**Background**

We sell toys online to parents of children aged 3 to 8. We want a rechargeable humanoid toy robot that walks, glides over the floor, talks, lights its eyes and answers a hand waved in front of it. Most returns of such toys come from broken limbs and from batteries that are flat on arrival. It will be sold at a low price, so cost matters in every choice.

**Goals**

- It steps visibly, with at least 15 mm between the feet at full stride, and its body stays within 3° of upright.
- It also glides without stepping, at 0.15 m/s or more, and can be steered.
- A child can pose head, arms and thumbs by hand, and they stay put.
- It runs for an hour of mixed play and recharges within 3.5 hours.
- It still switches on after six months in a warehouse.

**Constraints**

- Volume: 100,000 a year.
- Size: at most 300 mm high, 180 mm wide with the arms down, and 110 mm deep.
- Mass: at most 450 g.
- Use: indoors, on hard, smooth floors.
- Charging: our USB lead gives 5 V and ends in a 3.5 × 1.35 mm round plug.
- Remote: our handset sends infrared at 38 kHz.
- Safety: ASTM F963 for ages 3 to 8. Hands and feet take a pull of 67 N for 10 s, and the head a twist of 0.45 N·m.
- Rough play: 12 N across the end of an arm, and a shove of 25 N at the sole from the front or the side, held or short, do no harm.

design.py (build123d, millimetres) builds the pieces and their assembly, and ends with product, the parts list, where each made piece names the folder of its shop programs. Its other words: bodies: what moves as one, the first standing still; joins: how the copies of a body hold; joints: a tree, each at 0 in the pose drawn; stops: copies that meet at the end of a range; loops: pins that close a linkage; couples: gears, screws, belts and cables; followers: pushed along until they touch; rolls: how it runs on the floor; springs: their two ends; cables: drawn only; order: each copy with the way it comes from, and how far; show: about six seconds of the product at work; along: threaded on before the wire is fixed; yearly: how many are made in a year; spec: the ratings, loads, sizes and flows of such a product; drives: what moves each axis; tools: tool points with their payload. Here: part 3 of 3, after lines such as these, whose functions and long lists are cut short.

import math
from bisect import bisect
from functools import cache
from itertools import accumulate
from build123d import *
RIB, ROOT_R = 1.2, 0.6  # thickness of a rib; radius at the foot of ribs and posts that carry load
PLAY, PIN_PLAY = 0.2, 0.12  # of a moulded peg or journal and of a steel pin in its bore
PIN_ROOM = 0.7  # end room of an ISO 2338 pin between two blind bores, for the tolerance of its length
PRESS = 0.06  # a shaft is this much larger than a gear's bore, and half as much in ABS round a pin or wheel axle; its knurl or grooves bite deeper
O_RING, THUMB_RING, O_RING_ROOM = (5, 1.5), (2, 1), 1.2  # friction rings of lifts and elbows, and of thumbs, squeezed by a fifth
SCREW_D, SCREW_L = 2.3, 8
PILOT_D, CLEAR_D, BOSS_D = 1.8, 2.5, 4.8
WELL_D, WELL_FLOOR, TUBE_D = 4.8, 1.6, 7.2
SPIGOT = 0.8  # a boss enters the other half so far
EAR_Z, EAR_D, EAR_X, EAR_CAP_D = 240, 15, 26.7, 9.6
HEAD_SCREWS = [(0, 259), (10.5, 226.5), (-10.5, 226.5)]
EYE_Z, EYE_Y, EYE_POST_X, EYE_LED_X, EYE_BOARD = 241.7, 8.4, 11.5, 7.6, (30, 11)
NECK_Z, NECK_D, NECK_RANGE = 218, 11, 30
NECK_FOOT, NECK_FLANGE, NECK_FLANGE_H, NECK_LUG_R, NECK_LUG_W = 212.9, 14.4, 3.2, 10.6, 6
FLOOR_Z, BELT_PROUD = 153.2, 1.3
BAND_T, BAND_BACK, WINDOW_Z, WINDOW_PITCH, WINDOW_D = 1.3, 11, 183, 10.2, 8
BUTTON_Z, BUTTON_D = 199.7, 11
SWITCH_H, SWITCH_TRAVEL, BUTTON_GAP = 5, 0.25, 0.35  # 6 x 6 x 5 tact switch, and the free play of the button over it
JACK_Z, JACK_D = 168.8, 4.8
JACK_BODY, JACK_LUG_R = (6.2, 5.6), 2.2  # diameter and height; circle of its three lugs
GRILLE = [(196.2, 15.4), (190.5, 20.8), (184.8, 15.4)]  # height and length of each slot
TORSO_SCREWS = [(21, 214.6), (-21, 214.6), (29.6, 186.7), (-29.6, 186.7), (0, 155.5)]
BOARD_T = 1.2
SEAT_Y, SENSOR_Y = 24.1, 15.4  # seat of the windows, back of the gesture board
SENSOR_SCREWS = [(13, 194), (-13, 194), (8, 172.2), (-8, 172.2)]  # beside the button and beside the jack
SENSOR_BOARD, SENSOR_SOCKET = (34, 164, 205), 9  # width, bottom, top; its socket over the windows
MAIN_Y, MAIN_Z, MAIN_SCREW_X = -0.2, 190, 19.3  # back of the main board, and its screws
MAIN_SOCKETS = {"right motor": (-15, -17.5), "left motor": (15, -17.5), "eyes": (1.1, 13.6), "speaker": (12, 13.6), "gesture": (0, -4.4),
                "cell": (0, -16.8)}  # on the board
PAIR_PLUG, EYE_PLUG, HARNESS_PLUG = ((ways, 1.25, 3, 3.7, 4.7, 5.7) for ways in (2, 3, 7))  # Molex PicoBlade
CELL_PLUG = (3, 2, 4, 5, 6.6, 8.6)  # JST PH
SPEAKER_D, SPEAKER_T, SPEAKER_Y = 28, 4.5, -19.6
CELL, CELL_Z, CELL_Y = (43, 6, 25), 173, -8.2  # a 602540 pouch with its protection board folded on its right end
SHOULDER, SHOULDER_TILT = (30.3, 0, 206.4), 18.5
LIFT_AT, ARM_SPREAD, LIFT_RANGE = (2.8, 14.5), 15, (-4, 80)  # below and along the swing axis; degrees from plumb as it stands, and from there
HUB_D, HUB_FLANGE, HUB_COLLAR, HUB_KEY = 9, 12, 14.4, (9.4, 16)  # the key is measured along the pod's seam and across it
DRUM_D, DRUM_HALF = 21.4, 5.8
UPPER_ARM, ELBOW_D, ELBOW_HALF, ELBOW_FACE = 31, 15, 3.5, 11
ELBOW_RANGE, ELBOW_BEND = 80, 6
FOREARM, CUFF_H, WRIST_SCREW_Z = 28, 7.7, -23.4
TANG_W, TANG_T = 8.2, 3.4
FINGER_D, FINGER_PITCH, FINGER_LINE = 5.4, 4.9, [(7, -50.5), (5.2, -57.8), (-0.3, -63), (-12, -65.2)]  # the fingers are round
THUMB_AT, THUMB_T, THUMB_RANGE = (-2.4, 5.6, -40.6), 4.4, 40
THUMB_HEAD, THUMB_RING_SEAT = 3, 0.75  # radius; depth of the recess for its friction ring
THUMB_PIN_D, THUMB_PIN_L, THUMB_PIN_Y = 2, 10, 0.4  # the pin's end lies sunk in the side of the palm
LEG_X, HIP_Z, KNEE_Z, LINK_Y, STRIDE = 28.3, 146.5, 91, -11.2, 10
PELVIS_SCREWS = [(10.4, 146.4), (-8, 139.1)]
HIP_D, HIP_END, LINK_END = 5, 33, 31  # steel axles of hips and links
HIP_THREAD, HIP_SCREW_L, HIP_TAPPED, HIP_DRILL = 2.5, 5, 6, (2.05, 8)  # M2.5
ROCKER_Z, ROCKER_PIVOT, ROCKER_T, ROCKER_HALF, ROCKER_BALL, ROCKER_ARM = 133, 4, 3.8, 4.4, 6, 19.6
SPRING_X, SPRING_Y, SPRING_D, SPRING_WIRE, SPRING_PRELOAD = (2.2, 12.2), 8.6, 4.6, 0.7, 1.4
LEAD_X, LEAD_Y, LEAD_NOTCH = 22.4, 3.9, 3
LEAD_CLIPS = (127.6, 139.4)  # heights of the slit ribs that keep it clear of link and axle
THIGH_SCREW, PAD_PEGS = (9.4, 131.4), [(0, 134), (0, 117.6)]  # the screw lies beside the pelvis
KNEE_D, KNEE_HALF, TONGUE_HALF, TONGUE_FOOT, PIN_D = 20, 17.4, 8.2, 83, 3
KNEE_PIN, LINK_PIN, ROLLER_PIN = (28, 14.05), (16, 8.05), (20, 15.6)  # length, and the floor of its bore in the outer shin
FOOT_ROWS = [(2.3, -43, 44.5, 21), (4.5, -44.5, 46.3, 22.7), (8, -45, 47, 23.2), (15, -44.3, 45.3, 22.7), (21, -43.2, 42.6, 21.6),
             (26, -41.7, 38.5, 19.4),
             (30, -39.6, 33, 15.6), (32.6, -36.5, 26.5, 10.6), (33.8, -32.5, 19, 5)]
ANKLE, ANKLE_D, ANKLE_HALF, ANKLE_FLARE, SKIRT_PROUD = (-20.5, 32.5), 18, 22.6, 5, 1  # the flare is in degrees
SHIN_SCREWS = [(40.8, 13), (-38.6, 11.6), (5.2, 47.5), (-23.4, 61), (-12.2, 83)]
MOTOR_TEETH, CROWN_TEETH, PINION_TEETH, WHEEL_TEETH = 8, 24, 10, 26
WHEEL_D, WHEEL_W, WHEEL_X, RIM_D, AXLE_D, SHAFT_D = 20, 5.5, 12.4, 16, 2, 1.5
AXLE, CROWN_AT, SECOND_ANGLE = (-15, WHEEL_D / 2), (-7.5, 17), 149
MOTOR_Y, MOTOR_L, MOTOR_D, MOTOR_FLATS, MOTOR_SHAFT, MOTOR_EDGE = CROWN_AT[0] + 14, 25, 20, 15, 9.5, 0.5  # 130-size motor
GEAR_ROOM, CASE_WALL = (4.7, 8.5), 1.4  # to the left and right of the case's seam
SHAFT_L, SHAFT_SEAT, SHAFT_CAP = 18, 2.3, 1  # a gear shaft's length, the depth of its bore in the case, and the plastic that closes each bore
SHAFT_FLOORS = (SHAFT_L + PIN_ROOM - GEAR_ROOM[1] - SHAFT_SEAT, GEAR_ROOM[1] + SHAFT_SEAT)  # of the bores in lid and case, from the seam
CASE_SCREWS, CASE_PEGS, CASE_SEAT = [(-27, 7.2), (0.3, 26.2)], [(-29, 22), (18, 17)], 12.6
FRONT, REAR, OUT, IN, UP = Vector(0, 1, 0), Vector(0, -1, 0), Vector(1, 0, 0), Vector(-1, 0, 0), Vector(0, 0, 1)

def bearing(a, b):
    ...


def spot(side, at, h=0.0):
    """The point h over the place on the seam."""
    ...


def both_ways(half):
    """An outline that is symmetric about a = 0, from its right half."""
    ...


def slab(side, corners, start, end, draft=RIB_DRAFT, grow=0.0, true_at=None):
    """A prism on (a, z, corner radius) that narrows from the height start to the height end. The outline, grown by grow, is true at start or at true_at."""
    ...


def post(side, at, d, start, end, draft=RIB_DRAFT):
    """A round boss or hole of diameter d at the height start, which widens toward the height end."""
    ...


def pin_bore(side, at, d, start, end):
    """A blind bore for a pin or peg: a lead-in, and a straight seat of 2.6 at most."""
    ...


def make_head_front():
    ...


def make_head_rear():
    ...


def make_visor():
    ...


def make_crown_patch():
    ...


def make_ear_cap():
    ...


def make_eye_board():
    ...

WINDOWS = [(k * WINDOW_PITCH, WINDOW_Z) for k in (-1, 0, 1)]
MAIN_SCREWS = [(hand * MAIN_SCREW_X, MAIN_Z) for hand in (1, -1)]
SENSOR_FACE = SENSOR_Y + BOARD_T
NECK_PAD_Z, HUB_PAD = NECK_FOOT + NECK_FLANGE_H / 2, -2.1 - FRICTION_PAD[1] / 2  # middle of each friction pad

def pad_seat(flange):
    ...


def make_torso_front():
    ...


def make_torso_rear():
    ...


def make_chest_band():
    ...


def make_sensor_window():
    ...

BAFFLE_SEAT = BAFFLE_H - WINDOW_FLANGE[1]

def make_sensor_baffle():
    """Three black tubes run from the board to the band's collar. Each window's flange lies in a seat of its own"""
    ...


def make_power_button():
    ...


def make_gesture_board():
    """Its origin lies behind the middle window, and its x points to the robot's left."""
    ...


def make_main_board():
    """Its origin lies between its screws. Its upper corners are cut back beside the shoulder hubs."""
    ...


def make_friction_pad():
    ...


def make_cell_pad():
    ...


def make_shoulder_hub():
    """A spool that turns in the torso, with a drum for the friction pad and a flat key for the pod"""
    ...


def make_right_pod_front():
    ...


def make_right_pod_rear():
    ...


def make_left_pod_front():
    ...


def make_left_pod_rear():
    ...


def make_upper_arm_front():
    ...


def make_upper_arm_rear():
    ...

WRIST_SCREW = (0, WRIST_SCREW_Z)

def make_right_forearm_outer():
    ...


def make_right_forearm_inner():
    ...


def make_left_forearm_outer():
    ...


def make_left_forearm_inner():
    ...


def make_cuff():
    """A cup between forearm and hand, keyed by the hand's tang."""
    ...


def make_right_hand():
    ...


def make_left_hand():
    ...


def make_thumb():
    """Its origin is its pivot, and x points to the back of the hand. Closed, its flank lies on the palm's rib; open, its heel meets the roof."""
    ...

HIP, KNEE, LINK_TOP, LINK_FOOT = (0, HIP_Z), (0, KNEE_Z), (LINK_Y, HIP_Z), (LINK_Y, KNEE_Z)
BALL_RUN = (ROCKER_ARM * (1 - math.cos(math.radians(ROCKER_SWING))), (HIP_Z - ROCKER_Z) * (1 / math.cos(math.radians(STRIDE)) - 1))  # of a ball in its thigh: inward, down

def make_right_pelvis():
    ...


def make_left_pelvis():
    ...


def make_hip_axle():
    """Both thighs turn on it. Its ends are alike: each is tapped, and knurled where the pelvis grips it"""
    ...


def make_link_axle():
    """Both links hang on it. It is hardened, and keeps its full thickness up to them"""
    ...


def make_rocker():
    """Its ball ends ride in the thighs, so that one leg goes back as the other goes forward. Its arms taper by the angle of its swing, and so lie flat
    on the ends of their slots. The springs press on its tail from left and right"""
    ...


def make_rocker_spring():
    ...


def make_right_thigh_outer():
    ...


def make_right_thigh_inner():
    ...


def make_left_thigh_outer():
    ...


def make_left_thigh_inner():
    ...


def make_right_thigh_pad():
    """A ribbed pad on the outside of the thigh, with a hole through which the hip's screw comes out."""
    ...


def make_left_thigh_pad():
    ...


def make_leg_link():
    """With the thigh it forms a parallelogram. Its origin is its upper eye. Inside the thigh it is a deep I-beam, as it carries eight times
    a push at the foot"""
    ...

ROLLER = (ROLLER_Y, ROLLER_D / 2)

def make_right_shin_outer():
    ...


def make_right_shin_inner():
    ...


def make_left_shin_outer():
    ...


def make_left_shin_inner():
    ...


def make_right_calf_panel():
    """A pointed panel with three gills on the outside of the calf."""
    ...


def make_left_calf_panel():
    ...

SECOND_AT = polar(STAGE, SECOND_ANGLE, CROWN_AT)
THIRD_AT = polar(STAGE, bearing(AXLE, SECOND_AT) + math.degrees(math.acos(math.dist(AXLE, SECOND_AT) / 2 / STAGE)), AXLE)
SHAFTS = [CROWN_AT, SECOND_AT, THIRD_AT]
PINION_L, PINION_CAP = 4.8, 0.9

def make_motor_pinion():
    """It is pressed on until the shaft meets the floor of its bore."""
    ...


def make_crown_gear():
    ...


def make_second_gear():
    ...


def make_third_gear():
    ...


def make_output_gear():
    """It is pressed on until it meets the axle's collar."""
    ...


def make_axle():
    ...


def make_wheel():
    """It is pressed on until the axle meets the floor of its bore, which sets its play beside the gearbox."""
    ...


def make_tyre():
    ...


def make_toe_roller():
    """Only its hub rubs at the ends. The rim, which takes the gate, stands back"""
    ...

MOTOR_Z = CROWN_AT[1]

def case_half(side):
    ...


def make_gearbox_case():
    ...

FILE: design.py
def make_gearbox_lid():
    with BuildPart() as part:
        add(case_half(IN))
        add([pin_bore(IN, CASE_PEGS[0], 2 + PIN_PLAY, 0, 2.5), *(post(IN, at, CLEAR_D - 0.05, -1, 8) for at in CASE_SCREWS)], mode=Mode.SUBTRACT)
    return part.part


# ---------------------------------------------------------------- bought parts
def make_motor():
    """130-size motor; its front face is z = 0."""
    with BuildPart() as part:
        with BuildSketch():
            Circle(MOTOR_D / 2)
            Rectangle(MOTOR_D, MOTOR_FLATS, mode=Mode.INTERSECT)
        extrude(amount=-MOTOR_L)
        fillet(edges().filter_by(Axis.Z, reverse=True), MOTOR_EDGE)
        Cylinder(3, 1.6, align=(Align.CENTER, Align.CENTER, Align.MIN))
        Cylinder(5, MOTOR_L + 2, align=(Align.CENTER, Align.CENTER, Align.MAX))
        Cylinder(AXLE_D / 2 + 0.03, 2 * MOTOR_L, mode=Mode.SUBTRACT)
    return part.part


def make_motor_shaft():
    with BuildPart() as part:
        with BuildSketch(Plane.XY.offset(MOTOR_SHAFT)):
            Circle(AXLE_D / 2)
        extrude(amount=0.05 - MOTOR_SHAFT - MOTOR_L)
    return part.part


def make_screw(length=SCREW_L):
    """Pan-head screw for plastics."""
    r = SCREW_D / 2
    with BuildPart() as part:
        with BuildSketch(Plane.XZ):
            Polygon((0, -length), (0.25, -length), (r, 1.84 - length), (r, 0), (2.2, 0), (2.2, 1.1), (1.45, 1.9), (0, 1.9), align=None)
        revolve(axis=Axis.Z)
        with Locations((0, 0, 1.9)):
            Box(2.4, 0.5, 2, mode=Mode.SUBTRACT)
            Box(0.5, 2.4, 2, mode=Mode.SUBTRACT)
    return part.part


def make_pin(d, length):
    """ISO 2338 or ISO 8745 pin. The grooves of the latter are left off"""
    with BuildPart() as part:
        Cylinder(d / 2, length, align=(Align.CENTER, Align.CENTER, Align.MIN))
        chamfer(edges().filter_by(GeomType.CIRCLE), d / 10)
    return part.part


def make_o_ring(bore, cord):
    with BuildPart() as part:
        Torus((bore + cord) / 2, cord / 2)
    return part.part


def make_hip_screw():
    """ISO 7045 pan-head screw."""
    r = HIP_THREAD / 2
    with BuildPart() as part:
        with BuildSketch(Plane.XZ):
            Polygon((0, -HIP_SCREW_L), (r - 0.3, -HIP_SCREW_L), (r, 0.3 - HIP_SCREW_L), (r, 0), (2.5, 0), (2.5, 0.9), (1.45, 2.1),
                    (0, 2.1), align=None)
        revolve(axis=Axis.Z)
        with Locations((0, 0, 2.1)):
            Box(2.6, 0.5, 2.4, mode=Mode.SUBTRACT)
            Box(0.5, 2.6, 2.4, mode=Mode.SUBTRACT)
    return part.part


def make_washer():
    with BuildPart() as part:
        with BuildSketch():
            Circle(3)
            Circle(1.35, mode=Mode.SUBTRACT)
        extrude(amount=0.5)
    return part.part


def make_speaker():
    with BuildPart() as part:
        with BuildSketch(Plane.XZ):
            Polygon((0, 0.8), (3, 0.8), (SPEAKER_D / 2 - 1.5, 0.4), (SPEAKER_D / 2 - 1.5, 0), (SPEAKER_D / 2, 0), (SPEAKER_D / 2, 2.2), (8, 2.8),
                    (8, SPEAKER_T), (0, SPEAKER_T), align=None)
        revolve(axis=Axis.Z)
    return part.part


def make_cell():
    with BuildPart() as part:
        Box(*CELL)
        fillet(edges().filter_by(Axis.X), 1.2)
    return part.part


def make_jack():
    """Upright DC jack for a 3.5 x 1.35 plug. Its three lugs, which stand in slots of the board, are left off"""
    r, shoulder = JACK_BODY[0] / 2, JACK_BODY[1]
    with BuildPart() as part:
        with BuildSketch(Plane.XZ):
            Polygon((0, 0), (r, 0), (r, shoulder), (JACK_D / 2 - 0.1, shoulder), (JACK_D / 2 - 0.1, 9), (1.85, 9), (1.85, 1.5), (0.65, 1.5),
                    (0.65, 8), (0, 8), align=None)
        revolve(axis=Axis.Z)
    return part.part


def plug_nose(size, grip=0.0):
    """What enters the socket. Two cut corners key it."""
    ways, pitch, ends, depth, height, _ = size
    x, y = ((ways - 1) * pitch + ends) / 2 - 0.55, depth / 2 - 0.55
    return slab(UP, both_ways([(x, -y), (x, y - 0.6), (x - 0.6, y)]), 1.3, height, 0, grip)


def make_socket(size):
    """An upright socket; its pins are left off"""
    ways, pitch, ends, depth, height, _ = size
    with BuildPart() as part:
        Box((ways - 1) * pitch + ends, depth, height, align=(Align.CENTER, Align.CENTER, Align.MIN))
        add(plug_nose(size), mode=Mode.SUBTRACT)
    return part.part


def make_plug(size):
    """It holds by friction. Its origin is that of its socket."""
    ways, pitch, ends, depth, height, mated = size
    with BuildPart() as part:
        add(plug_nose(size, 0.01))
        with Locations((0, 0, height)):
            Box((ways - 1) * pitch + ends, depth - 0.5, mated - height, align=(Align.CENTER, Align.CENTER, Align.MIN))
    return part.part


def make_switch():
    with BuildPart() as part:
        Box(6, 6, 3.6, align=(Align.CENTER, Align.CENTER, Align.MIN))
        with Locations((0, 0, 3.6)):
            Hole(1.8, 2 + SWITCH_TRAVEL)
    return part.part


def make_switch_plunger():
    with BuildPart() as part:
        with BuildSketch(Plane.XY.offset(1.6)):
            Circle(1.75)
        extrude(amount=SWITCH_H - 1.6)
    return part.part


# ---------------------------------------------------------------- places
HANDS = (1, -1)  # right, left: of a pair, copy 1 is on the right
SCREW_SEAT = SPIGOT + WELL_FLOOR


def facing(side, at, h=0.0, turn=0.0):
    """Puts a piece's z along the side, h over the place on the seam."""
    return Plane(spot(side, at, h), x_dir=FRONT * side.X if side.X else OUT * -side.Y, z_dir=side).location * Rot(0, 0, turn)


def leg(hand):
    return Pos(hand * LEG_X, 0, 0)


def pod(hand):
    return Pos(hand * SHOULDER[0], 0, SHOULDER[2]) * Rot(0, hand * (90 - SHOULDER_TILT), 0)


def upper_arm(hand):
    return Pos(point(pod(hand), hand * LIFT_AT[0], 0, LIFT_AT[1])) * Rot(0, -hand * ARM_SPREAD, 0)


def forearm(hand):
    return upper_arm(hand) * Pos(0, 0, -UPPER_ARM) * Rot(ELBOW_BEND, 0, 0)


def thumb(hand):
    return forearm(hand) * Plane((hand * THUMB_AT[0], *THUMB_AT[1:]), x_dir=OUT * hand, z_dir=REAR * hand).location


def point(place, *xyz):
    return tuple(round(v, 3) for v in (place * Pos(*xyz)).position)


def way(place, *xyz):
    return tuple(round(v, 5) for v in (place * Pos(*xyz)).position - place.position)


def meshed(turn, driver, follower):
    """The angle of a wheel whose gap faces a tooth of the pinion that drives it."""
    line = bearing(driver, follower)
    return line + 180 + 180 / WHEEL_TEETH - (turn - line) * PINION_TEETH / WHEEL_TEETH


SECOND_TURN = meshed(0, CROWN_AT, SECOND_AT)
THIRD_TURN = meshed(SECOND_TURN, SECOND_AT, THIRD_AT)
OUTPUT_TURN = meshed(THIRD_TURN, THIRD_AT, AXLE)
SOCKETS = {**{name: facing(FRONT, (-x, MAIN_Z + z), MAIN_Y + BOARD_T) for name, (x, z) in MAIN_SOCKETS.items()},
           "eye board": facing(REAR, (0, EYE_Z), -EYE_Y), "gesture board": facing(REAR, (0, WINDOW_Z + SENSOR_SOCKET), -SENSOR_Y)}
PAIR_SOCKETS, HARNESS_SOCKETS = ("right motor", "left motor", "speaker", "eye board"), ("gesture", "gesture board")

if __name__ == "__main__":
    screw, case_screw, washer, o_ring, friction_pad = make_screw(), make_screw(12), make_washer(), make_o_ring(*O_RING), make_friction_pad()
    hip_screw, thumb_ring = make_hip_screw(), make_o_ring(*THUMB_RING)
    knee_pin, link_pin, roller_pin = make_pin(PIN_D, KNEE_PIN[0]), make_pin(PIN_D, LINK_PIN[0]), make_pin(AXLE_D, ROLLER_PIN[0])
    thumb_pin, gear_shaft = make_pin(THUMB_PIN_D, THUMB_PIN_L), make_pin(SHAFT_D, SHAFT_L)
    pair_socket, pair_plug, harness_socket, harness_plug = make_socket(PAIR_PLUG), make_plug(PAIR_PLUG), make_socket(HARNESS_PLUG), make_plug(HARNESS_PLUG)
    ear_cap, window, hub = make_ear_cap(), make_sensor_window(), make_shoulder_hub()
    arm_front, arm_rear, cuff, thumb_piece = make_upper_arm_front(), make_upper_arm_rear(), make_cuff(), make_thumb()
    link, spring, case, lid, motor, motor_shaft = make_leg_link(), make_rocker_spring(), make_gearbox_case(), make_gearbox_lid(), make_motor(), make_motor_shaft()

    pinion, crown, second, third, output = make_motor_pinion(), make_crown_gear(), make_second_gear(), make_third_gear(), make_output_gear()
    axle, wheel, tyre, roller = make_axle(), make_wheel(), make_tyre(), make_toe_roller()
    assembly = Compound(children=[
        Location() * make_torso_front(),  # Torso front-1
        Location() * make_torso_rear(),  # Torso rear-1
        Location() * make_chest_band(),  # Chest band-1
        *[facing(FRONT, at, SENSOR_FACE + BAFFLE_SEAT) * window for at in WINDOWS],  # Sensor window
        facing(FRONT, (0, WINDOW_Z), SENSOR_FACE) * make_sensor_baffle(),  # Sensor baffle-1
        facing(FRONT, (0, BUTTON_Z), SENSOR_FACE + SWITCH_H + BUTTON_GAP) * make_power_button(),  # Power button-1
        facing(FRONT, (0, WINDOW_Z), SENSOR_Y) * make_gesture_board(),  # Gesture board-1
        facing(FRONT, (0, BUTTON_Z), SENSOR_FACE) * make_switch(),  # Switch-1
        facing(FRONT, (0, BUTTON_Z), SENSOR_FACE) * make_switch_plunger(),  # Switch plunger-1
        facing(FRONT, (0, JACK_Z), SENSOR_FACE) * make_jack(),  # Charging jack-1
        facing(FRONT, (0, MAIN_Z), MAIN_Y) * make_main_board(),  # Main board-1
        *[SOCKETS[name] * pair_socket for name in PAIR_SOCKETS],  # Socket
        *[SOCKETS[name] * pair_plug for name in PAIR_SOCKETS],  # Plug
        *[SOCKETS[name] * harness_socket for name in HARNESS_SOCKETS],  # Harness socket
        *[SOCKETS[name] * harness_plug for name in HARNESS_SOCKETS],  # Harness plug
        SOCKETS["eyes"] * make_socket(EYE_PLUG),  # Eye socket-1
        SOCKETS["eyes"] * make_plug(EYE_PLUG),  # Eye plug-1
        SOCKETS["cell"] * make_socket(CELL_PLUG),  # Cell socket-1
        SOCKETS["cell"] * make_plug(CELL_PLUG),  # Cell plug-1
        facing(FRONT, (0, GRILLE[1][0]), SPEAKER_Y) * make_speaker(),  # Speaker-1
        Pos(0, CELL_Y + CELL[1] / 2, CELL_Z) * make_cell(),  # Cell-1
        facing(FRONT, (0, CELL_Z + 6), CELL_Y + CELL[1]) * make_cell_pad(),  # Cell pad-1
        *[facing(REAR, at, SCREW_SEAT) * screw for at in TORSO_SCREWS],  # Torso screw
        *[facing(REAR, at, -SENSOR_Y) * screw for at in SENSOR_SCREWS],  # Board screw
        *[facing(FRONT, at, MAIN_Y + BOARD_T) * screw for at in MAIN_SCREWS],  # Board screw
        Location() * make_head_front(),  # Head front-1
        Location() * make_head_rear(),  # Head rear-1
        Location() * make_visor(),  # Visor-1
        Location() * make_crown_patch(),  # Crown patch-1
        *[facing(OUT * hand, (0, EAR_Z), EAR_X - 2.85) * ear_cap for hand in HANDS],  # Ear cap
        facing(FRONT, (0, EYE_Z), EYE_Y) * make_eye_board(),  # Eye board-1
        *[facing(REAR, at, SCREW_SEAT) * screw for at in HEAD_SCREWS],  # Head screw
        *[pod(hand) * hub for hand in HANDS],  # Shoulder hub
        *[pod(hand) * facing(FRONT, (0, HUB_PAD), -pad_seat(HUB_FLANGE)) * friction_pad for hand in HANDS],  # Friction pad
        facing(REAR, (0, NECK_PAD_Z), -pad_seat(NECK_FLANGE)) * friction_pad,  # Friction pad-3
        *[upper_arm(hand) * facing(FRONT, (0, 0), DRUM_HALF + O_RING_ROOM / 2) * o_ring for hand in HANDS],  # Lift ring
        *[forearm(hand) * facing(OUT * hand, (0, 0), ELBOW_HALF + O_RING_ROOM / 2) * o_ring for hand in HANDS],  # Elbow ring
        pod(1) * make_right_pod_front(),  # Right pod front-1
        pod(1) * make_right_pod_rear(),  # Right pod rear-1
        pod(-1) * make_left_pod_front(),  # Left pod front-1
        pod(-1) * make_left_pod_rear(),  # Left pod rear-1
        *[upper_arm(hand) * facing(REAR, (0, 0), DRUM_HALF + SCREW_SEAT) * screw for hand in HANDS],  # Pod screw
        *[upper_arm(hand) * arm_front for hand in HANDS],  # Upper arm front
        *[upper_arm(hand) * arm_rear for hand in HANDS],  # Upper arm rear
        forearm(1) * make_right_forearm_outer(),  # Right forearm outer-1
        forearm(1) * make_right_forearm_inner(),  # Right forearm inner-1
        forearm(-1) * make_left_forearm_outer(),  # Left forearm outer-1
        forearm(-1) * make_left_forearm_inner(),  # Left forearm inner-1
        *[forearm(hand) * facing(IN * hand, (0, 0), ELBOW_HALF + SCREW_SEAT) * screw for hand in HANDS],  # Elbow screw
        *[forearm(hand) * facing(IN * hand, WRIST_SCREW, TANG_T / 2 + SCREW_SEAT) * screw for hand in HANDS],  # Wrist screw
        *[forearm(hand) * Pos(0, 0, -FOREARM - 0.05) * cuff for hand in HANDS],  # Cuff
        forearm(1) * make_right_hand(),  # Right hand-1
        forearm(-1) * make_left_hand(),  # Left hand-1
        *[thumb(hand) * thumb_piece for hand in HANDS],  # Thumb
        *[forearm(hand) * facing(FRONT, (hand * THUMB_AT[0], THUMB_AT[2]), THUMB_PIN_Y) * thumb_pin for hand in HANDS],  # Thumb pin
        *[thumb(hand) * Pos(0, 0, (THUMB_T - THUMB_RING_SEAT + PRESS / 2) / 2) * thumb_ring for hand in HANDS],  # Thumb ring
        Location() * make_right_pelvis(),  # Right pelvis-1
        Location() * make_left_pelvis(),  # Left pelvis-1
        *[facing(IN, at, SCREW_SEAT) * screw for at in PELVIS_SCREWS],  # Pelvis screw
        facing(OUT, HIP) * make_hip_axle(),  # Hip axle-1
        facing(OUT, LINK_TOP) * make_link_axle(),  # Link axle-1
        Pos(0, 0, ROCKER_Z) * make_rocker(),  # Rocker-1
        *[facing(OUT * hand, (SPRING_Y, ROCKER_Z), SPRING_X[0]) * spring for hand in HANDS],  # Rocker spring
        *[facing(OUT * hand, HIP, HIP_END) * washer for hand in HANDS],  # Hip washer
        *[facing(OUT * hand, HIP, HIP_END + 0.5) * hip_screw for hand in HANDS],  # Hip screw
        leg(1) * make_right_thigh_outer(),  # Right thigh outer-1
        leg(1) * make_right_thigh_inner(),  # Right thigh inner-1
        leg(1) * make_right_thigh_pad(),  # Right thigh pad-1
        leg(-1) * make_left_thigh_outer(),  # Left thigh outer-1
        leg(-1) * make_left_thigh_inner(),  # Left thigh inner-1
        leg(-1) * make_left_thigh_pad(),  # Left thigh pad-1
        *[leg(hand) * facing(IN * hand, THIGH_SCREW, SCREW_SEAT) * screw for hand in HANDS],  # Thigh screw
        *[leg(hand) * facing(OUT, LINK_TOP) * link for hand in HANDS],  # Leg link
        leg(1) * make_right_shin_outer(),  # Right shin outer-1
        leg(1) * make_right_shin_inner(),  # Right shin inner-1
        leg(1) * make_right_calf_panel(),  # Right calf panel-1
        leg(-1) * make_left_shin_outer(),  # Left shin outer-1
        leg(-1) * make_left_shin_inner(),  # Left shin inner-1
        leg(-1) * make_left_calf_panel(),  # Left calf panel-1
        *[leg(hand) * facing(IN * hand, at, SCREW_SEAT) * screw for hand in HANDS for at in SHIN_SCREWS],  # Shin screw
        *[leg(hand) * facing(OUT, KNEE, -14) * knee_pin for hand in HANDS],  # Knee pin
        *[leg(hand) * facing(OUT, LINK_FOOT, -8) * link_pin for hand in HANDS],  # Link pin
        *[leg(hand) * facing(OUT * hand, ROLLER, -4.5) * roller_pin for hand in HANDS],  # Roller pin
        *[leg(hand) * facing(OUT * hand, ROLLER, 0.2) * roller for hand in HANDS],  # Toe roller
        *[leg(hand) * case for hand in HANDS],  # Gearbox case
        *[leg(hand) * lid for hand in HANDS],  # Gearbox lid
        *[leg(hand) * facing(IN, at, GEAR_ROOM[0] + CASE_WALL + 0.2) * case_screw for hand in HANDS for at in CASE_SCREWS],  # Gearbox screw
        *[leg(hand) * facing(REAR, (0, MOTOR_Z), -MOTOR_Y) * motor for hand in HANDS],  # Motor
        *[leg(hand) * facing(REAR, (0, MOTOR_Z), -MOTOR_Y) * motor_shaft for hand in HANDS],  # Motor shaft
        *[leg(hand) * facing(REAR, (0, MOTOR_Z), MOTOR_SHAFT + PINION_CAP - PINION_L - MOTOR_Y) * pinion for hand in HANDS],  # Motor pinion
        *[leg(hand) * facing(OUT, at, PIN_ROOM / 2 - SHAFT_FLOORS[0]) * gear_shaft for hand in HANDS for at in SHAFTS],  # Gear shaft
        *[leg(hand) * facing(OUT, CROWN_AT) * crown for hand in HANDS],  # Crown gear
        *[leg(hand) * facing(OUT, SECOND_AT, 0, SECOND_TURN) * second for hand in HANDS],  # Second gear
        *[leg(hand) * facing(OUT, THIRD_AT, 0, THIRD_TURN) * third for hand in HANDS],  # Third gear
        *[leg(hand) * facing(OUT, AXLE, 0, OUTPUT_TURN) * output for hand in HANDS],  # Output gear
        *[leg(hand) * facing(OUT, AXLE) * axle for hand in HANDS],  # Axle
        *[leg(hand) * facing(side, AXLE, WHEEL_X) * wheel for hand in HANDS for side in (OUT, IN)],  # Wheel
        *[leg(hand) * facing(side, AXLE, WHEEL_X + 1) * tyre for hand in HANDS for side in (OUT, IN)],  # Tyre
    ])

# ---------------------------------------------------------------- product
WHITE, GREY, BLACK, NATURAL = "#f3f1f2 plastic", "#46414a plastic", "#17161a plastic", "#e6dcd6 plastic"
ACETAL = "acetal (POM)"
MOTOR = "DC motor 130, 3.7 V 0.25 A, 9000 rpm, with knurled shaft and 100 nF across its terminals"
SWITCH = "tact switch 6 x 6 x 5, 12 V 50 mA, 1.6 N with return spring"
SIDES = [(1, 1, "Right"), (-1, 2, "Left")]  # hand, number of its copies, name
RATIO = CROWN_TEETH / MOTOR_TEETH * (WHEEL_TEETH / PINION_TEETH) ** 3


def made(names, finish, material="ABS"):
    return {name: {"folder": name.lower().replace(" ", "_"), "material": material, "finish": finish} for name in names}


def paired(*names):
    return [f"{side} {name}" for _, _, side in SIDES for name in names]


def copies(name, first, count):
    return [f"{name}-{k}" for k in range(first, first + count)]


def hinge(name, on, at, axis, **more):
    return {"name": name, "type": "hinge", "on": on, "moves": more.pop("moves", name), "at": at, "axis": axis, **more}


def mesh(follows, drive, ratio, follower, driver):
    return {"follows": follows, "drive": drive, "ratio": ratio, "between": [follower, driver]}


pieces = {
    **made(["Torso front", "Torso rear", "Head front", "Head rear", "Upper arm front", "Upper arm rear", "Thumb"], WHITE),
    **made(paired("pod front", "pod rear", "forearm outer", "forearm inner", "hand", "pelvis", "thigh outer", "thigh inner", "shin outer",
                  "shin inner"), WHITE),
    **made(["Chest band", "Crown patch", "Ear cap", "Cuff", *paired("thigh pad", "calf panel")], GREY),
    **made(["Power button", "Sensor baffle", "Wheel"], BLACK),
    **made(["Gearbox case", "Gearbox lid"], NATURAL),
    **made(["Visor", "Sensor window"], "#120c10 plastic", "PC"),
    **made(["Shoulder hub", "Rocker", "Leg link", "Motor pinion", "Second gear", "Output gear"], NATURAL, ACETAL),
    **made(["Toe roller"], BLACK, ACETAL),
    **made(["Crown gear", "Third gear"], NATURAL, "PA6"),
    **made(["Tyre"], "black rubber", "TPE"),
    **made(["Friction pad"], "black rubber", "rubber"),
    **made(["Cell pad"], "black foam", "foam"),
    **made(["Axle"], "steel", "cold-heading steel C10C"),
    "Hip axle": {"folder": "hip_axle", "material": "cold-heading steel C10C", "finish": "zinc steel",
                 "threads": [{"male": False, "d": HIP_THREAD, "pitch": 0.45, "from": (0, 0, end * HIP_END),
                              "to": (0, 0, end * (HIP_END - HIP_TAPPED))} for end in (1, -1)]},
    **made(["Link axle"], "blackened steel", "bolt steel 23MnB4"),
    **made(["Rocker spring"], "steel", "spring steel"),
    **made(["Main board", "Gesture board", "Eye board"], "#1d6b3c plastic", "FR4"),
    **{f"{name} screw": {"bought": f"TAPPING {SCREW_D}x{SCREW_L}"}
       for name in ("Torso", "Board", "Head", "Pod", "Elbow", "Wrist", "Pelvis", "Thigh", "Shin")},
    "Gearbox screw": {"bought": f"TAPPING {SCREW_D}x12"},
    "Hip screw": {"bought": f"ISO7045 M{HIP_THREAD}x{HIP_SCREW_L}"},  # it is bought with a locking patch on its thread
    "Hip washer": {"bought": "ISO7089 M2.5"},
    "Knee pin": {"bought": "ISO2338 3x28"},
    "Link pin": {"bought": "ISO2338 3x16"},
    "Roller pin": {"bought": "ISO2338 2x20"},
    "Thumb pin": {"bought": "grooved pin ISO 8745 2 x 10, grooved over its outer half", "finish": "steel", "material": "steel", "grams": 0.25},
    **{f"{name} ring": {"bought": "ORING {}x{}".format(*O_RING)} for name in ("Lift", "Elbow")},
    "Thumb ring": {"bought": "ORING {}x{}".format(*THUMB_RING)},
    "Gear shaft": {"bought": "ISO2338 1.5x18"},
    "Motor": {"bought": MOTOR, "finish": "zinc steel", "material": "steel", "grams": 17},
    "Motor shaft": {"bought": MOTOR, "finish": "steel", "material": "steel", "grams": 0.85},
    "Cell": {"bought": "lithium polymer cell 602540, 3.7 V 600 mAh, with protection circuit, thermistor and lead", "finish": "aluminium",
             "material": "aluminium", "grams": 13},
    "Speaker": {"bought": "speaker 28 mm, 8 ohm 0.5 W", "finish": "black plastic", "material": "steel", "grams": 6},
    "Charging jack": {"bought": "DC jack 3.5 x 1.35, upright, 5 V 1 A", "finish": "black plastic", "material": "PA6", "grams": 0.6},
    **{f"{name} {part}".strip().capitalize(): {"bought": f"{series} {part}, {size[0]} ways, {amps} A, keyed", "finish": NATURAL, "material": "PA6",
                                               "grams": round(0.03 * size[0] * size[1], 2)}
       for name, series, size, amps in (("", "PicoBlade", PAIR_PLUG, 1), ("eye", "PicoBlade", EYE_PLUG, 1), ("harness", "PicoBlade", HARNESS_PLUG, 1),
                                        ("cell", "JST PH", CELL_PLUG, 2))
       for part in ("socket", "plug")},
    "Switch": {"bought": SWITCH, "finish": "black plastic", "material": "PA6", "grams": 0.2},
    "Switch plunger": {"bought": SWITCH, "finish": "black plastic", "material": "PA6", "grams": 0.05},
}

bodies = {"torso": ["Torso front-1"], "rocker": ["Rocker-1"], "button": ["Power button-1"], "plunger": ["Switch plunger-1"],
          "head": ["Head front-1", "Head rear-1", "Visor-1", "Crown patch-1", "Eye board-1", "Socket-4", "Plug-4", *copies("Ear cap", 1, 2),
                   *copies("Head screw", 1, 3)]}
# The pads' own backing keeps them in their pockets until the torso is shut, and ABS is joined to ABS by solvent cement
joins = [["Chest band-1", "Torso front-1", "glue"], ["Friction pad-3", "Torso front-1", "glue"],
         ["Cell pad-1", "Cell-1", "glue"], ["Switch-1", "Gesture board-1", "solder"],
         ["Charging jack-1", "Gesture board-1", "solder"], ["Crown patch-1", "Head front-1", "glue"],
         *([f"{name} axle-1", f"{half} pelvis-1", "press"] for name in ("Hip", "Link") for half in ("Right", "Left"))]
# The speaker's steel rim is bonded into its ring with a bead of two-part epoxy all round
joins.append(["Speaker-1", "Torso rear-1", "glue"])
for socket, board in [*((f"Socket-{n}", "Main") for n in range(1, 4)), ("Socket-4", "Eye"), ("Eye socket-1", "Main"), ("Harness socket-1", "Main"),
                      ("Harness socket-2", "Gesture"), ("Cell socket-1", "Main")]:
    joins += [[socket, f"{board} board-1", "solder"], [socket.replace("socket", "plug").replace("Socket", "Plug"), socket, "press"]]
joints = [hinge("neck", "torso", (0, 0, NECK_Z), (0, 0, 1), moves="head", range=[-NECK_RANGE, NECK_RANGE],
                holds_by=["Friction pad-3", "Head front-1"]),
          hinge("rocker", "torso", (0, 0, ROCKER_Z), (0, 0, 1)),
          *({"name": name, "type": "slide", "on": "torso", "moves": name, "at": (0, y, BUTTON_Z), "axis": (0, -1, 0), "range": [0, travel]}
            for name, y, travel in (("button", SEAT_Y, BUTTON_GAP + SWITCH_TRAVEL), ("plunger", SENSOR_FACE + 3, SWITCH_TRAVEL)))]
followers = [{"joint": "plunger", "between": ["Switch plunger-1", "Power button-1"], "toward": -1}]
stops = [{"joint": "neck", "at": end, "between": ["Head rear-1", "Torso rear-1"]} for end in (-NECK_RANGE, NECK_RANGE)]
loops, couples, drives, springs = [], [], [], []

for hand, k, Side in SIDES:
    side, x = Side.lower(), hand * LEG_X
    bodies |= {
        f"{side} pod": [f"Shoulder hub-{k}", f"{Side} pod front-1", f"{Side} pod rear-1", f"Pod screw-{k}", f"Lift ring-{k}"],
        f"{side} upper arm": [f"Upper arm front-{k}", f"Upper arm rear-{k}"],
        f"{side} forearm": [f"{Side} forearm outer-1", f"{Side} forearm inner-1", f"{Side} hand-1", f"Cuff-{k}", f"Elbow screw-{k}",
                            f"Wrist screw-{k}", f"Thumb pin-{k}", f"Elbow ring-{k}"],
        f"{side} thumb": [f"Thumb-{k}", f"Thumb ring-{k}"],
        f"{side} thigh": [f"{Side} thigh outer-1", f"{Side} thigh inner-1", f"{Side} thigh pad-1", f"Thigh screw-{k}"],
        f"{side} link": [f"Leg link-{k}"],
        f"{side} shin": [f"{Side} shin outer-1", f"{Side} shin inner-1", f"{Side} calf panel-1", *copies("Shin screw", 5 * k - 4, 5), f"Knee pin-{k}",
                         f"Link pin-{k}", f"Roller pin-{k}",
                         f"Gearbox case-{k}", f"Gearbox lid-{k}", f"Motor-{k}", *copies("Gearbox screw", 2 * k - 1, 2),
                         *copies("Gear shaft", 3 * k - 2, 3)],
        f"{side} rotor": [f"Motor shaft-{k}", f"Motor pinion-{k}"],
        f"{side} crown": [f"Crown gear-{k}"],
        f"{side} second": [f"Second gear-{k}"],
        f"{side} third": [f"Third gear-{k}"],
        f"{side} axle": [f"Axle-{k}", f"Output gear-{k}", *copies("Wheel", 2 * k - 1, 2), *copies("Tyre", 2 * k - 1, 2)],
        f"{side} roller": [f"Toe roller-{k}"],
    }
    joins += [[a, b, "glue"] for a, b in [
        (f"Upper arm rear-{k}", f"Upper arm front-{k}"), (f"{Side} thigh pad-1", f"{Side} thigh outer-1"),
        (f"{Side} calf panel-1", f"{Side} shin outer-1"), (f"Friction pad-{k}", "Torso rear-1")]]
    # Thumb pins, motor shafts and wheel axles are grooved or knurled where they are pressed in; the tyres are stretched on
    joins += [[a, b, "press"] for a, b in [
        (f"Thumb pin-{k}", f"{Side} hand-1"), (f"Motor pinion-{k}", f"Motor shaft-{k}"), (f"Output gear-{k}", f"Axle-{k}"),
        (f"Knee pin-{k}", f"{Side} shin outer-1"), (f"Link pin-{k}", f"{Side} shin outer-1"),
        *((f"Wheel-{n}", other) for n in (2 * k - 1, 2 * k) for other in (f"Axle-{k}", f"Tyre-{n}"))]]
    # The arm carries no wires and turns right round, so its shoulder has no stop that a child could force. Spread a little, it passes the head.
    joints.append(hinge(f"{side} shoulder", "torso", point(pod(hand), 0, 0, 0), way(pod(hand), 0, 0, hand), moves=f"{side} pod",
                        after={f"{side} lift": 20}, holds_by=[f"Friction pad-{k}", f"Shoulder hub-{k}"]))
    # Each further joint of the arm, the pair that rubs, and the pairs that meet at its two ends
    arm = [
        (hinge(f"{side} lift", f"{side} pod", point(upper_arm(hand), 0, 0, 0), (0, -hand, 0), moves=f"{side} upper arm", range=list(LIFT_RANGE)),
         [f"Lift ring-{k}", f"Upper arm front-{k}"], 2 * [[f"Upper arm rear-{k}", f"{Side} pod rear-1"]]),
        (hinge(f"{side} elbow", f"{side} upper arm", point(forearm(hand), 0, 0, 0), way(forearm(hand), 1, 0, 0), moves=f"{side} forearm",
               range=[-ELBOW_BEND, ELBOW_RANGE - ELBOW_BEND]),
         [f"Elbow ring-{k}", f"Upper arm front-{k}"], [[f"{Side} forearm outer-1", f"Upper arm {half}-{k}"] for half in ("rear", "front")]),
        (hinge(f"{side} thumb", f"{side} forearm", point(thumb(hand), 0, 0, 0), way(thumb(hand), 0, 0, -1), range=[0, THUMB_RANGE]),
         [f"Thumb ring-{k}", f"{Side} hand-1"], 2 * [[f"Thumb-{k}", f"{Side} hand-1"]]),
    ]
    for joint, rubbing, meeting in arm:
        joints.append(joint | {"holds_by": rubbing})
        stops += [{"joint": joint["name"], "at": end, "between": pair} for end, pair in zip(joint["range"], meeting)]
    # Both rocker springs centre the legs, with three times the moment by which the weight spreads them
    joints += [
        hinge(f"{side} hip", "torso", (x, *HIP), (1, 0, 0), moves=f"{side} thigh",
              **({"range": [-STRIDE, STRIDE], "holds_by": ["Rocker spring-1", "Rocker-1"]} if hand == 1 else {})),
        hinge(f"{side} knee", f"{side} thigh", (x, *KNEE), (1, 0, 0), moves=f"{side} shin"),
        hinge(f"{side} link", "torso", (x, *LINK_TOP), (1, 0, 0)),
        hinge(f"{side} rotor", f"{side} shin", (x, MOTOR_Y, MOTOR_Z), (0, 1, 0)),
        *(hinge(f"{side} {name}", f"{side} shin", (x, *at), (1, 0, 0))
          for name, at in zip(("crown", "second", "third", "axle", "roller"), (*SHAFTS, AXLE, ROLLER))),
    ]
    loops += [{"between": [f"{side} link", f"{side} shin"], "at": (x, *LINK_FOOT), "axis": (1, 0, 0)},
              {"between": [f"{side} thigh", "rocker"], "type": "slot", "at": (hand * ROCKER_ARM, 0, ROCKER_Z), "axis": (1, 0, 0),
               "along": (hand * BALL_RUN[0], 0, BALL_RUN[1])}]
    couples += [mesh(f"{side} third", f"{side} axle", -WHEEL_TEETH / PINION_TEETH, f"Third gear-{k}", f"Output gear-{k}"),
                mesh(f"{side} second", f"{side} third", -WHEEL_TEETH / PINION_TEETH, f"Second gear-{k}", f"Third gear-{k}"),
                mesh(f"{side} crown", f"{side} second", -WHEEL_TEETH / PINION_TEETH, f"Crown gear-{k}", f"Second gear-{k}"),
                mesh(f"{side} rotor", f"{side} crown", CROWN_TEETH / MOTOR_TEETH, f"Motor pinion-{k}", f"Crown gear-{k}")]
    # 0.4 mN m running and 1.2 near stall at the motor, through four stages of 0.85 each.
    # The controller takes 0.2 s to reach full speed, so that the toe stays down.
    drives.append({"joint": f"{side} axle", "by": [f"Motor-{k}", f"Motor shaft-{k}"], "rated": 0.01, "peak": 0.03, "speed": round(9000 / RATIO * 6),
                   "brake": False})
    springs.append({"copy": f"Rocker spring-{k}", "from": ["rocker", (hand * SPRING_X[0], SPRING_Y, ROCKER_Z)],
                    "to": ["torso", (hand * SPRING_X[1], SPRING_Y, ROCKER_Z)]})
stops += [{"joint": "right hip", "at": end, "between": ["Rocker-1", "Right pelvis-1"]} for end in (-STRIDE, STRIDE)]

# Rails
#   cell, 3.7 V, 600 mAh, protected at 2 A: only the charger and the power MOSFET, so that the toy takes about 5 uA when it is off
#   switched 3.7 V, 4 A, behind that MOSFET: the two DRV8837 bridges, the audio amplifier, the eyes and the 3.3 V regulator
#   3.3 V, 250 mA, from the regulator on the main board: controller, sound memory, infrared emitters, and through an RC filter the receiver
#   5 V, 250 mA, from the jack through a diode against reversed plugs, a MOSFET that shuts over 6.3 V, and the gesture harness:
#     the charger, which the cell's thermistor stops over 45 C
# Loads and inputs
#   each motor, 0.25 A running and 0.7 A stalled: one bridge (1.8 A) behind a PTC fuse that holds 0.3 A and trips at 0.6 A,
#     by a 28 AWG pair through hip and knee
#   eyes, 30 mA: a transistor on the main board, by a pair through the neck, in the outer ways of a three-way plug that fits no other socket
#   speaker, 0.5 W: the amplifier, by its pair
#   emitters, receiver and power button: the controller, by the seven-way gesture harness
#   the button switches the MOSFET on and the controller holds it; a second press, idleness or the watchdog lets it go, which cuts the drives
#   the stop command puts both bridges to sleep
# Each lead ends in a keyed plug, or is soldered to the tags of its motor or speaker. The tags aren't drawn


def plug(name, size=PAIR_PLUG, body="torso"):
    """Where a lead enters its plug."""
    return [body, point(SOCKETS[name], 0, 0, size[-1]), way(SOCKETS[name], 0, 0, 1)]


def route(body, *points):
    return [[body, p[:3], p[3]] if len(p) > 3 else [body, p] for p in points]


def wires(d, colours, *runs):
    """Insulated wires side by side. Each run gives the step from one wire to the next, and the points that they pass so."""
    return [{"d": d, "finish": f"{colour} rubber",
             "through": [[body, tuple(round(v + s * (k - (len(colours) - 1) / 2), 2) for v, s in zip(at, apart)), *heading]
                         for apart, through in runs for body, at, *heading in through]}
            for k, colour in enumerate(colours)]


def motor_lead(hand, side):
    x, clip = hand * LEG_X, hand * (LEG_X + 1.5)
    return wires(0.8, PAIR, ((hand * 1.25, 0, 0), [plug(f"{side} motor"), *route("torso", (hand * 15.5, 11, 169.5), (hand * 17, 10.5, 164))]),
                 ((hand * 0.9, 0, 0), [
                     *route("torso", (hand * 20.5, 5.5, 160.5), (hand * (LEAD_X - 0.5), LEAD_Y, FLOOR_Z + 1.5, (0, 0, -1))),
                     *route(f"{side} thigh", (hand * (LEAD_X + 0.3), LEAD_Y, 150.4), (hand * 26.5, LEAD_Y, 145),
                            *((clip, LEAD_Y, z + RIB / 2, (0, 0, -1)) for z in LEAD_CLIPS[::-1]), (x, 5, 112), (x, 6, 98), (x, 6, 84, (0, 0, -1))),
                     *route(f"{side} shin", (x, 4, 70), (x, -3, 52), (x, -2.5, 39), (x, 4, 31), (x, 13, 29.6), (x, 21.5, 29.2),
                            (x, MOTOR_Y + MOTOR_L - 3.6, MOTOR_Z + MOTOR_FLATS / 2, (0, 0.5, -1)))]))


PAIR = ("red", "black")
cables = [
    *(wire for hand, _, Side in SIDES for wire in motor_lead(hand, Side.lower())),
    *wires(0.8, PAIR, ((2.5, 0, 0), [plug("eyes", EYE_PLUG)]),
           ((1.25, 0, 0), [*route("torso", (-0.8, 10.5, 206.5), (0, 6, 209.8)), *route("head", (0, 0, 216, (0, 0, 1)), (0, -3, 230), (0, -2.5, 239)),
                           plug("eye board", body="head")[:2] + [(0, 1, 0)]])),
    *wires(0.8, ("orange", "blue", "white", "green", "yellow", "black", "red"),
           ((1.25, 0, 0), [plug("gesture", HARNESS_PLUG), *route("torso", (-0.5, 10.5, 183))]),
           ((0, 0.85, 0), route("torso", (-10, 9.5, 178.5), (-21, 8.5, 179), (-25.5, 8.5, 188), (-21.5, 8.5, 198), (-10, 8.5, 200))),
           ((-1.25, 0, 0), [*route("torso", (-0.5, 6, 195.5)), plug("gesture board", HARNESS_PLUG)[:2] + [(0, 1, 0)]])),
    *wires(1, ("black", "white", "red"), ((-2, 0, 0), [plug("cell", CELL_PLUG)]),
           ((0, 0, -1.1), route("torso", (7, 12.6, 177), (18, 9.5, 180), (26.5, 2.5, 181), (26, -3.6, 181),
                                (CELL[0] / 2, CELL_Y + CELL[1] / 2, 181, (-1, 0, 0))))),
    *wires(0.8, PAIR, ((1.25, 0, 0), [plug("speaker"), *route("torso", (-12, 9.8, 207), (-11.6, 5, 210), (-10.5, -3, 210.4), (-8, -10, 206),
                                                              (-4, SPEAKER_Y + SPEAKER_T, 195.5, (0, -1, -0.6)))])),
]


def put(names, toward=None, travel=30):
    names = [names] if isinstance(names, str) else names
    return {"put": names} | ({"from": tuple(toward), "travel": travel} if toward else {})


def group(name, *steps):
    return {"group": name, "steps": list(steps)}


order = []
for hand, k, Side in SIDES:
    out, n = OUT * hand, 2 * k - 1
    inward, down, ahead = way(forearm(hand), -hand, 0, 0), way(forearm(hand), 0, 0, -1), way(forearm(hand), 0, 1, 0)
    order += [
        group(f"motor {k}", put([f"Motor-{k}", f"Motor shaft-{k}"]), put(f"Motor pinion-{k}", REAR, 10)),
        group(f"axle {k}", put(f"Axle-{k}"), put(f"Output gear-{k}", OUT)),
        *(group(f"wheel {w}", put(f"Wheel-{w}"), put(f"Tyre-{w}", side, 10)) for w, side in ((n, OUT), (n + 1, IN))),
        group(f"drive {k}", put(f"Gearbox case-{k}"), put(copies("Gear shaft", 3 * k - 2, 3), IN), put(f"@axle {k}", IN, 40),
              put(f"Third gear-{k}", IN), put(f"Second gear-{k}", IN), put(f"@motor {k}", IN),
              put(f"Crown gear-{k}", IN), put(f"Gearbox lid-{k}", IN), put(copies("Gearbox screw", n, 2), IN), put(f"@wheel {n}", OUT),
              put(f"@wheel {n + 1}", IN)),
        # The leg is built up on its two pins. The motor's lead is laid into the open thigh, and hangs out of its top.
        group(f"leg {k}", put(f"{Side} shin outer-1"), put(f"{Side} calf panel-1", out, 10),
              put([f"Knee pin-{k}", f"Link pin-{k}", f"Roller pin-{k}"], -out, 40), put(f"Toe roller-{k}", -out),
              put(f"{Side} thigh outer-1", -out, 50), put(f"Leg link-{k}", -out), put(f"@drive {k}", -out, 50),
              put(f"{Side} thigh inner-1", -out), put(f"Thigh screw-{k}", -out), put(f"{Side} shin inner-1", -out, 40),
              put(copies("Shin screw", 5 * k - 4, 5), -out)),
        group(f"thumb {k}", put(f"Thumb-{k}"), put(f"Thumb ring-{k}", way(thumb(hand), 0, 0, 1), 5)),
        group(f"hand {k}", put(f"{Side} hand-1"), put(f"@thumb {k}", inward), put(f"Thumb pin-{k}", ahead, 15), put(f"Cuff-{k}", -Vector(down))),
        group(f"upper arm {k}", put(f"Upper arm front-{k}"), put(f"Upper arm rear-{k}", REAR, 15)),
        group(f"forearm {k}", put(f"{Side} forearm outer-1"), put(f"Elbow ring-{k}", inward, 15), put(f"@upper arm {k}", inward),
              put(f"@hand {k}", inward), put(f"{Side} forearm inner-1", inward), put([f"Elbow screw-{k}", f"Wrist screw-{k}"], inward, 20)),
        group(f"arm {k}", put(f"{Side} pod front-1"), put(f"Lift ring-{k}", REAR, 20), put(f"Shoulder hub-{k}", REAR, 15),
              put(f"@forearm {k}", REAR, 40), put(f"{Side} pod rear-1", REAR), put(f"Pod screw-{k}", REAR, 20)),
    ]
order += [
    # Both springs stand along the way that the pelvis closes, which squeezes them.
    group("legs", put("Right pelvis-1"), put(["Hip axle-1", "Link axle-1"], IN, 70), put("Rocker spring-1", IN), put("Rocker-1", IN, 60),
          put("Rocker spring-2", IN, 15), put("Left pelvis-1", IN, 45),
          put(copies("Pelvis screw", 1, 2), IN, 45),
          *(step for hand, k, Side in SIDES for step in (put(f"@leg {k}", OUT * hand), put(f"Hip washer-{k}", OUT * hand, 10),
                                                         put(f"Hip screw-{k}", OUT * hand, 20), put(f"{Side} thigh pad-1", OUT * hand, 10)))),
    group("eye board", put("Eye board-1"), put("Socket-4", REAR, 10), put("Plug-4", REAR, 10)),
    group("head", put("Head rear-1"), put("@eye board", FRONT), put("Visor-1", FRONT), put(copies("Ear cap", 1, 2), FRONT),
          put("Head front-1", FRONT, 40), put(copies("Head screw", 1, 3), REAR), put("Crown patch-1", UP, 15)),
    group("gesture board", put("Gesture board-1"), put(["Switch-1", "Switch plunger-1"], FRONT, 10), put("Charging jack-1", FRONT, 10),
          put("Harness socket-2", REAR, 10)),
    group("chest", put("Torso front-1"), put("Chest band-1", FRONT, 15), put("Friction pad-3", REAR, 15),
          put([*copies("Sensor window", 1, 3), "Power button-1"], REAR, 35), put("Sensor baffle-1", REAR, 35), put("@gesture board", REAR, 35),
          put(copies("Board screw", 1, 4), REAR, 35), put("Harness plug-2", REAR, 25)),
    group("main board", put("Main board-1"), put([*copies("Socket", 1, 3), "Eye socket-1", "Harness socket-1", "Cell socket-1"], FRONT, 10)),
    # The back lies open with all sockets upward. Legs, head and arms are laid in it and plugged in, the cell last; then the chest goes on.
    put("Torso rear-1"), put(copies("Friction pad", 1, 2), FRONT, 15), put("Speaker-1", FRONT), put("Cell-1", FRONT), put("Cell pad-1", FRONT),
    put("@main board", FRONT), put(copies("Board screw", 5, 2), FRONT),
    put("@legs", FRONT, 60), put("@head", FRONT, 40), put("@arm 1", FRONT, 40), put("@arm 2", FRONT, 40),
    put([*copies("Plug", 1, 3), "Eye plug-1", "Harness plug-1"], FRONT), put("Cell plug-1", FRONT), put("@chest", FRONT, 50),
    put(copies("Torso screw", 1, 5), REAR, 35),
]

# Short loads: the 10 s pull and twist of the toy standard ASTM F963 for ages 3 to 8,
# three times the robot's weight across the end of an arm, and a child's shove across a foot
PULL, TWIST, SWING, SHOVE = 67, 0.45, 12, 25
loads = [{"on": "Right hand-1", "newtons": PULL, "way": way(forearm(1), 0, 0, -1), "at": point(forearm(1), 0, 0, THUMB_AT[2])},
         {"on": "Right shin outer-1", "newtons": PULL, "way": (0, 0, -1), "at": (LEG_X, 0, ANKLE[1])},
         *({"on": "Right shin outer-1", "newtons": SHOVE, "way": tuple(toward), "at": (LEG_X, 0, FOOT_ROWS[0][0])} for toward in (OUT, FRONT)),
         {"joint": "neck", "newton_metres": TWIST},
         *({"joint": f"right {name}", "newtons": SWING} for name in ("shoulder", "lift", "elbow", "thumb"))]

product = {
    "name": "Gesture-controlled humanoid toy robot",
    "yearly": 100000,
    "pieces": pieces,
    "bodies": bodies,
    "joins": joins,
    "joints": joints,
    "stops": stops,
    "loops": loops,
    "couples": couples,
    "followers": followers,
    "drives": drives,
    "tools": [{"on": f"{Side} hand-1", "at": point(forearm(hand), hand * FINGER_LINE[2][0], 0, FINGER_LINE[2][1]), "payload_kg": 0}
              for hand, _, Side in SIDES],  # the hands are for posing only
    "springs": springs,
    "cables": cables,
    "rolls": {"along": [0, 1, 0], "wheels": [["right axle", "Tyre-1", "Tyre-2"], ["left axle", "Tyre-3", "Tyre-4"], ["right roller", "Toe roller-1"],
                                             ["left roller", "Toe roller-2"]]},
    "order": order,
    "show": [
        {"move": {"right hip": STRIDE, "roll": 10}, "seconds": 0.4},
        {"move": {"right hip": -STRIDE, "roll": 30}, "seconds": 0.5},
        {"move": {"right hip": STRIDE, "roll": 50}, "seconds": 0.5},
        {"move": {"right hip": 0, "roll": 160}, "seconds": 0.9},
        {"light": True, "seconds": 0.3},
        {"move": {"right shoulder": 85, "right elbow": 65, "right thumb": 35, "left lift": 70, "left elbow": 40, "left thumb": 35, "neck": -25},
         "seconds": 1.2},
        {"move": {"right shoulder": 0, "right lift": 70, "right elbow": 20, "left lift": 0, "left shoulder": 85, "left elbow": 65, "neck": 25},
         "seconds": 1.2},
        {"move": {"right lift": 0, "right elbow": 0, "right thumb": 0, "left shoulder": 0, "left elbow": 0, "left thumb": 0, "neck": 0},
         "seconds": 0.8},
        {"move": {"roll": 0}, "seconds": 1.2},
    ],
    "spec": {"size": [160, 95, 270], "grams": 400, "volts": 3.7, "run_hours": 1, "loads": loads},
}
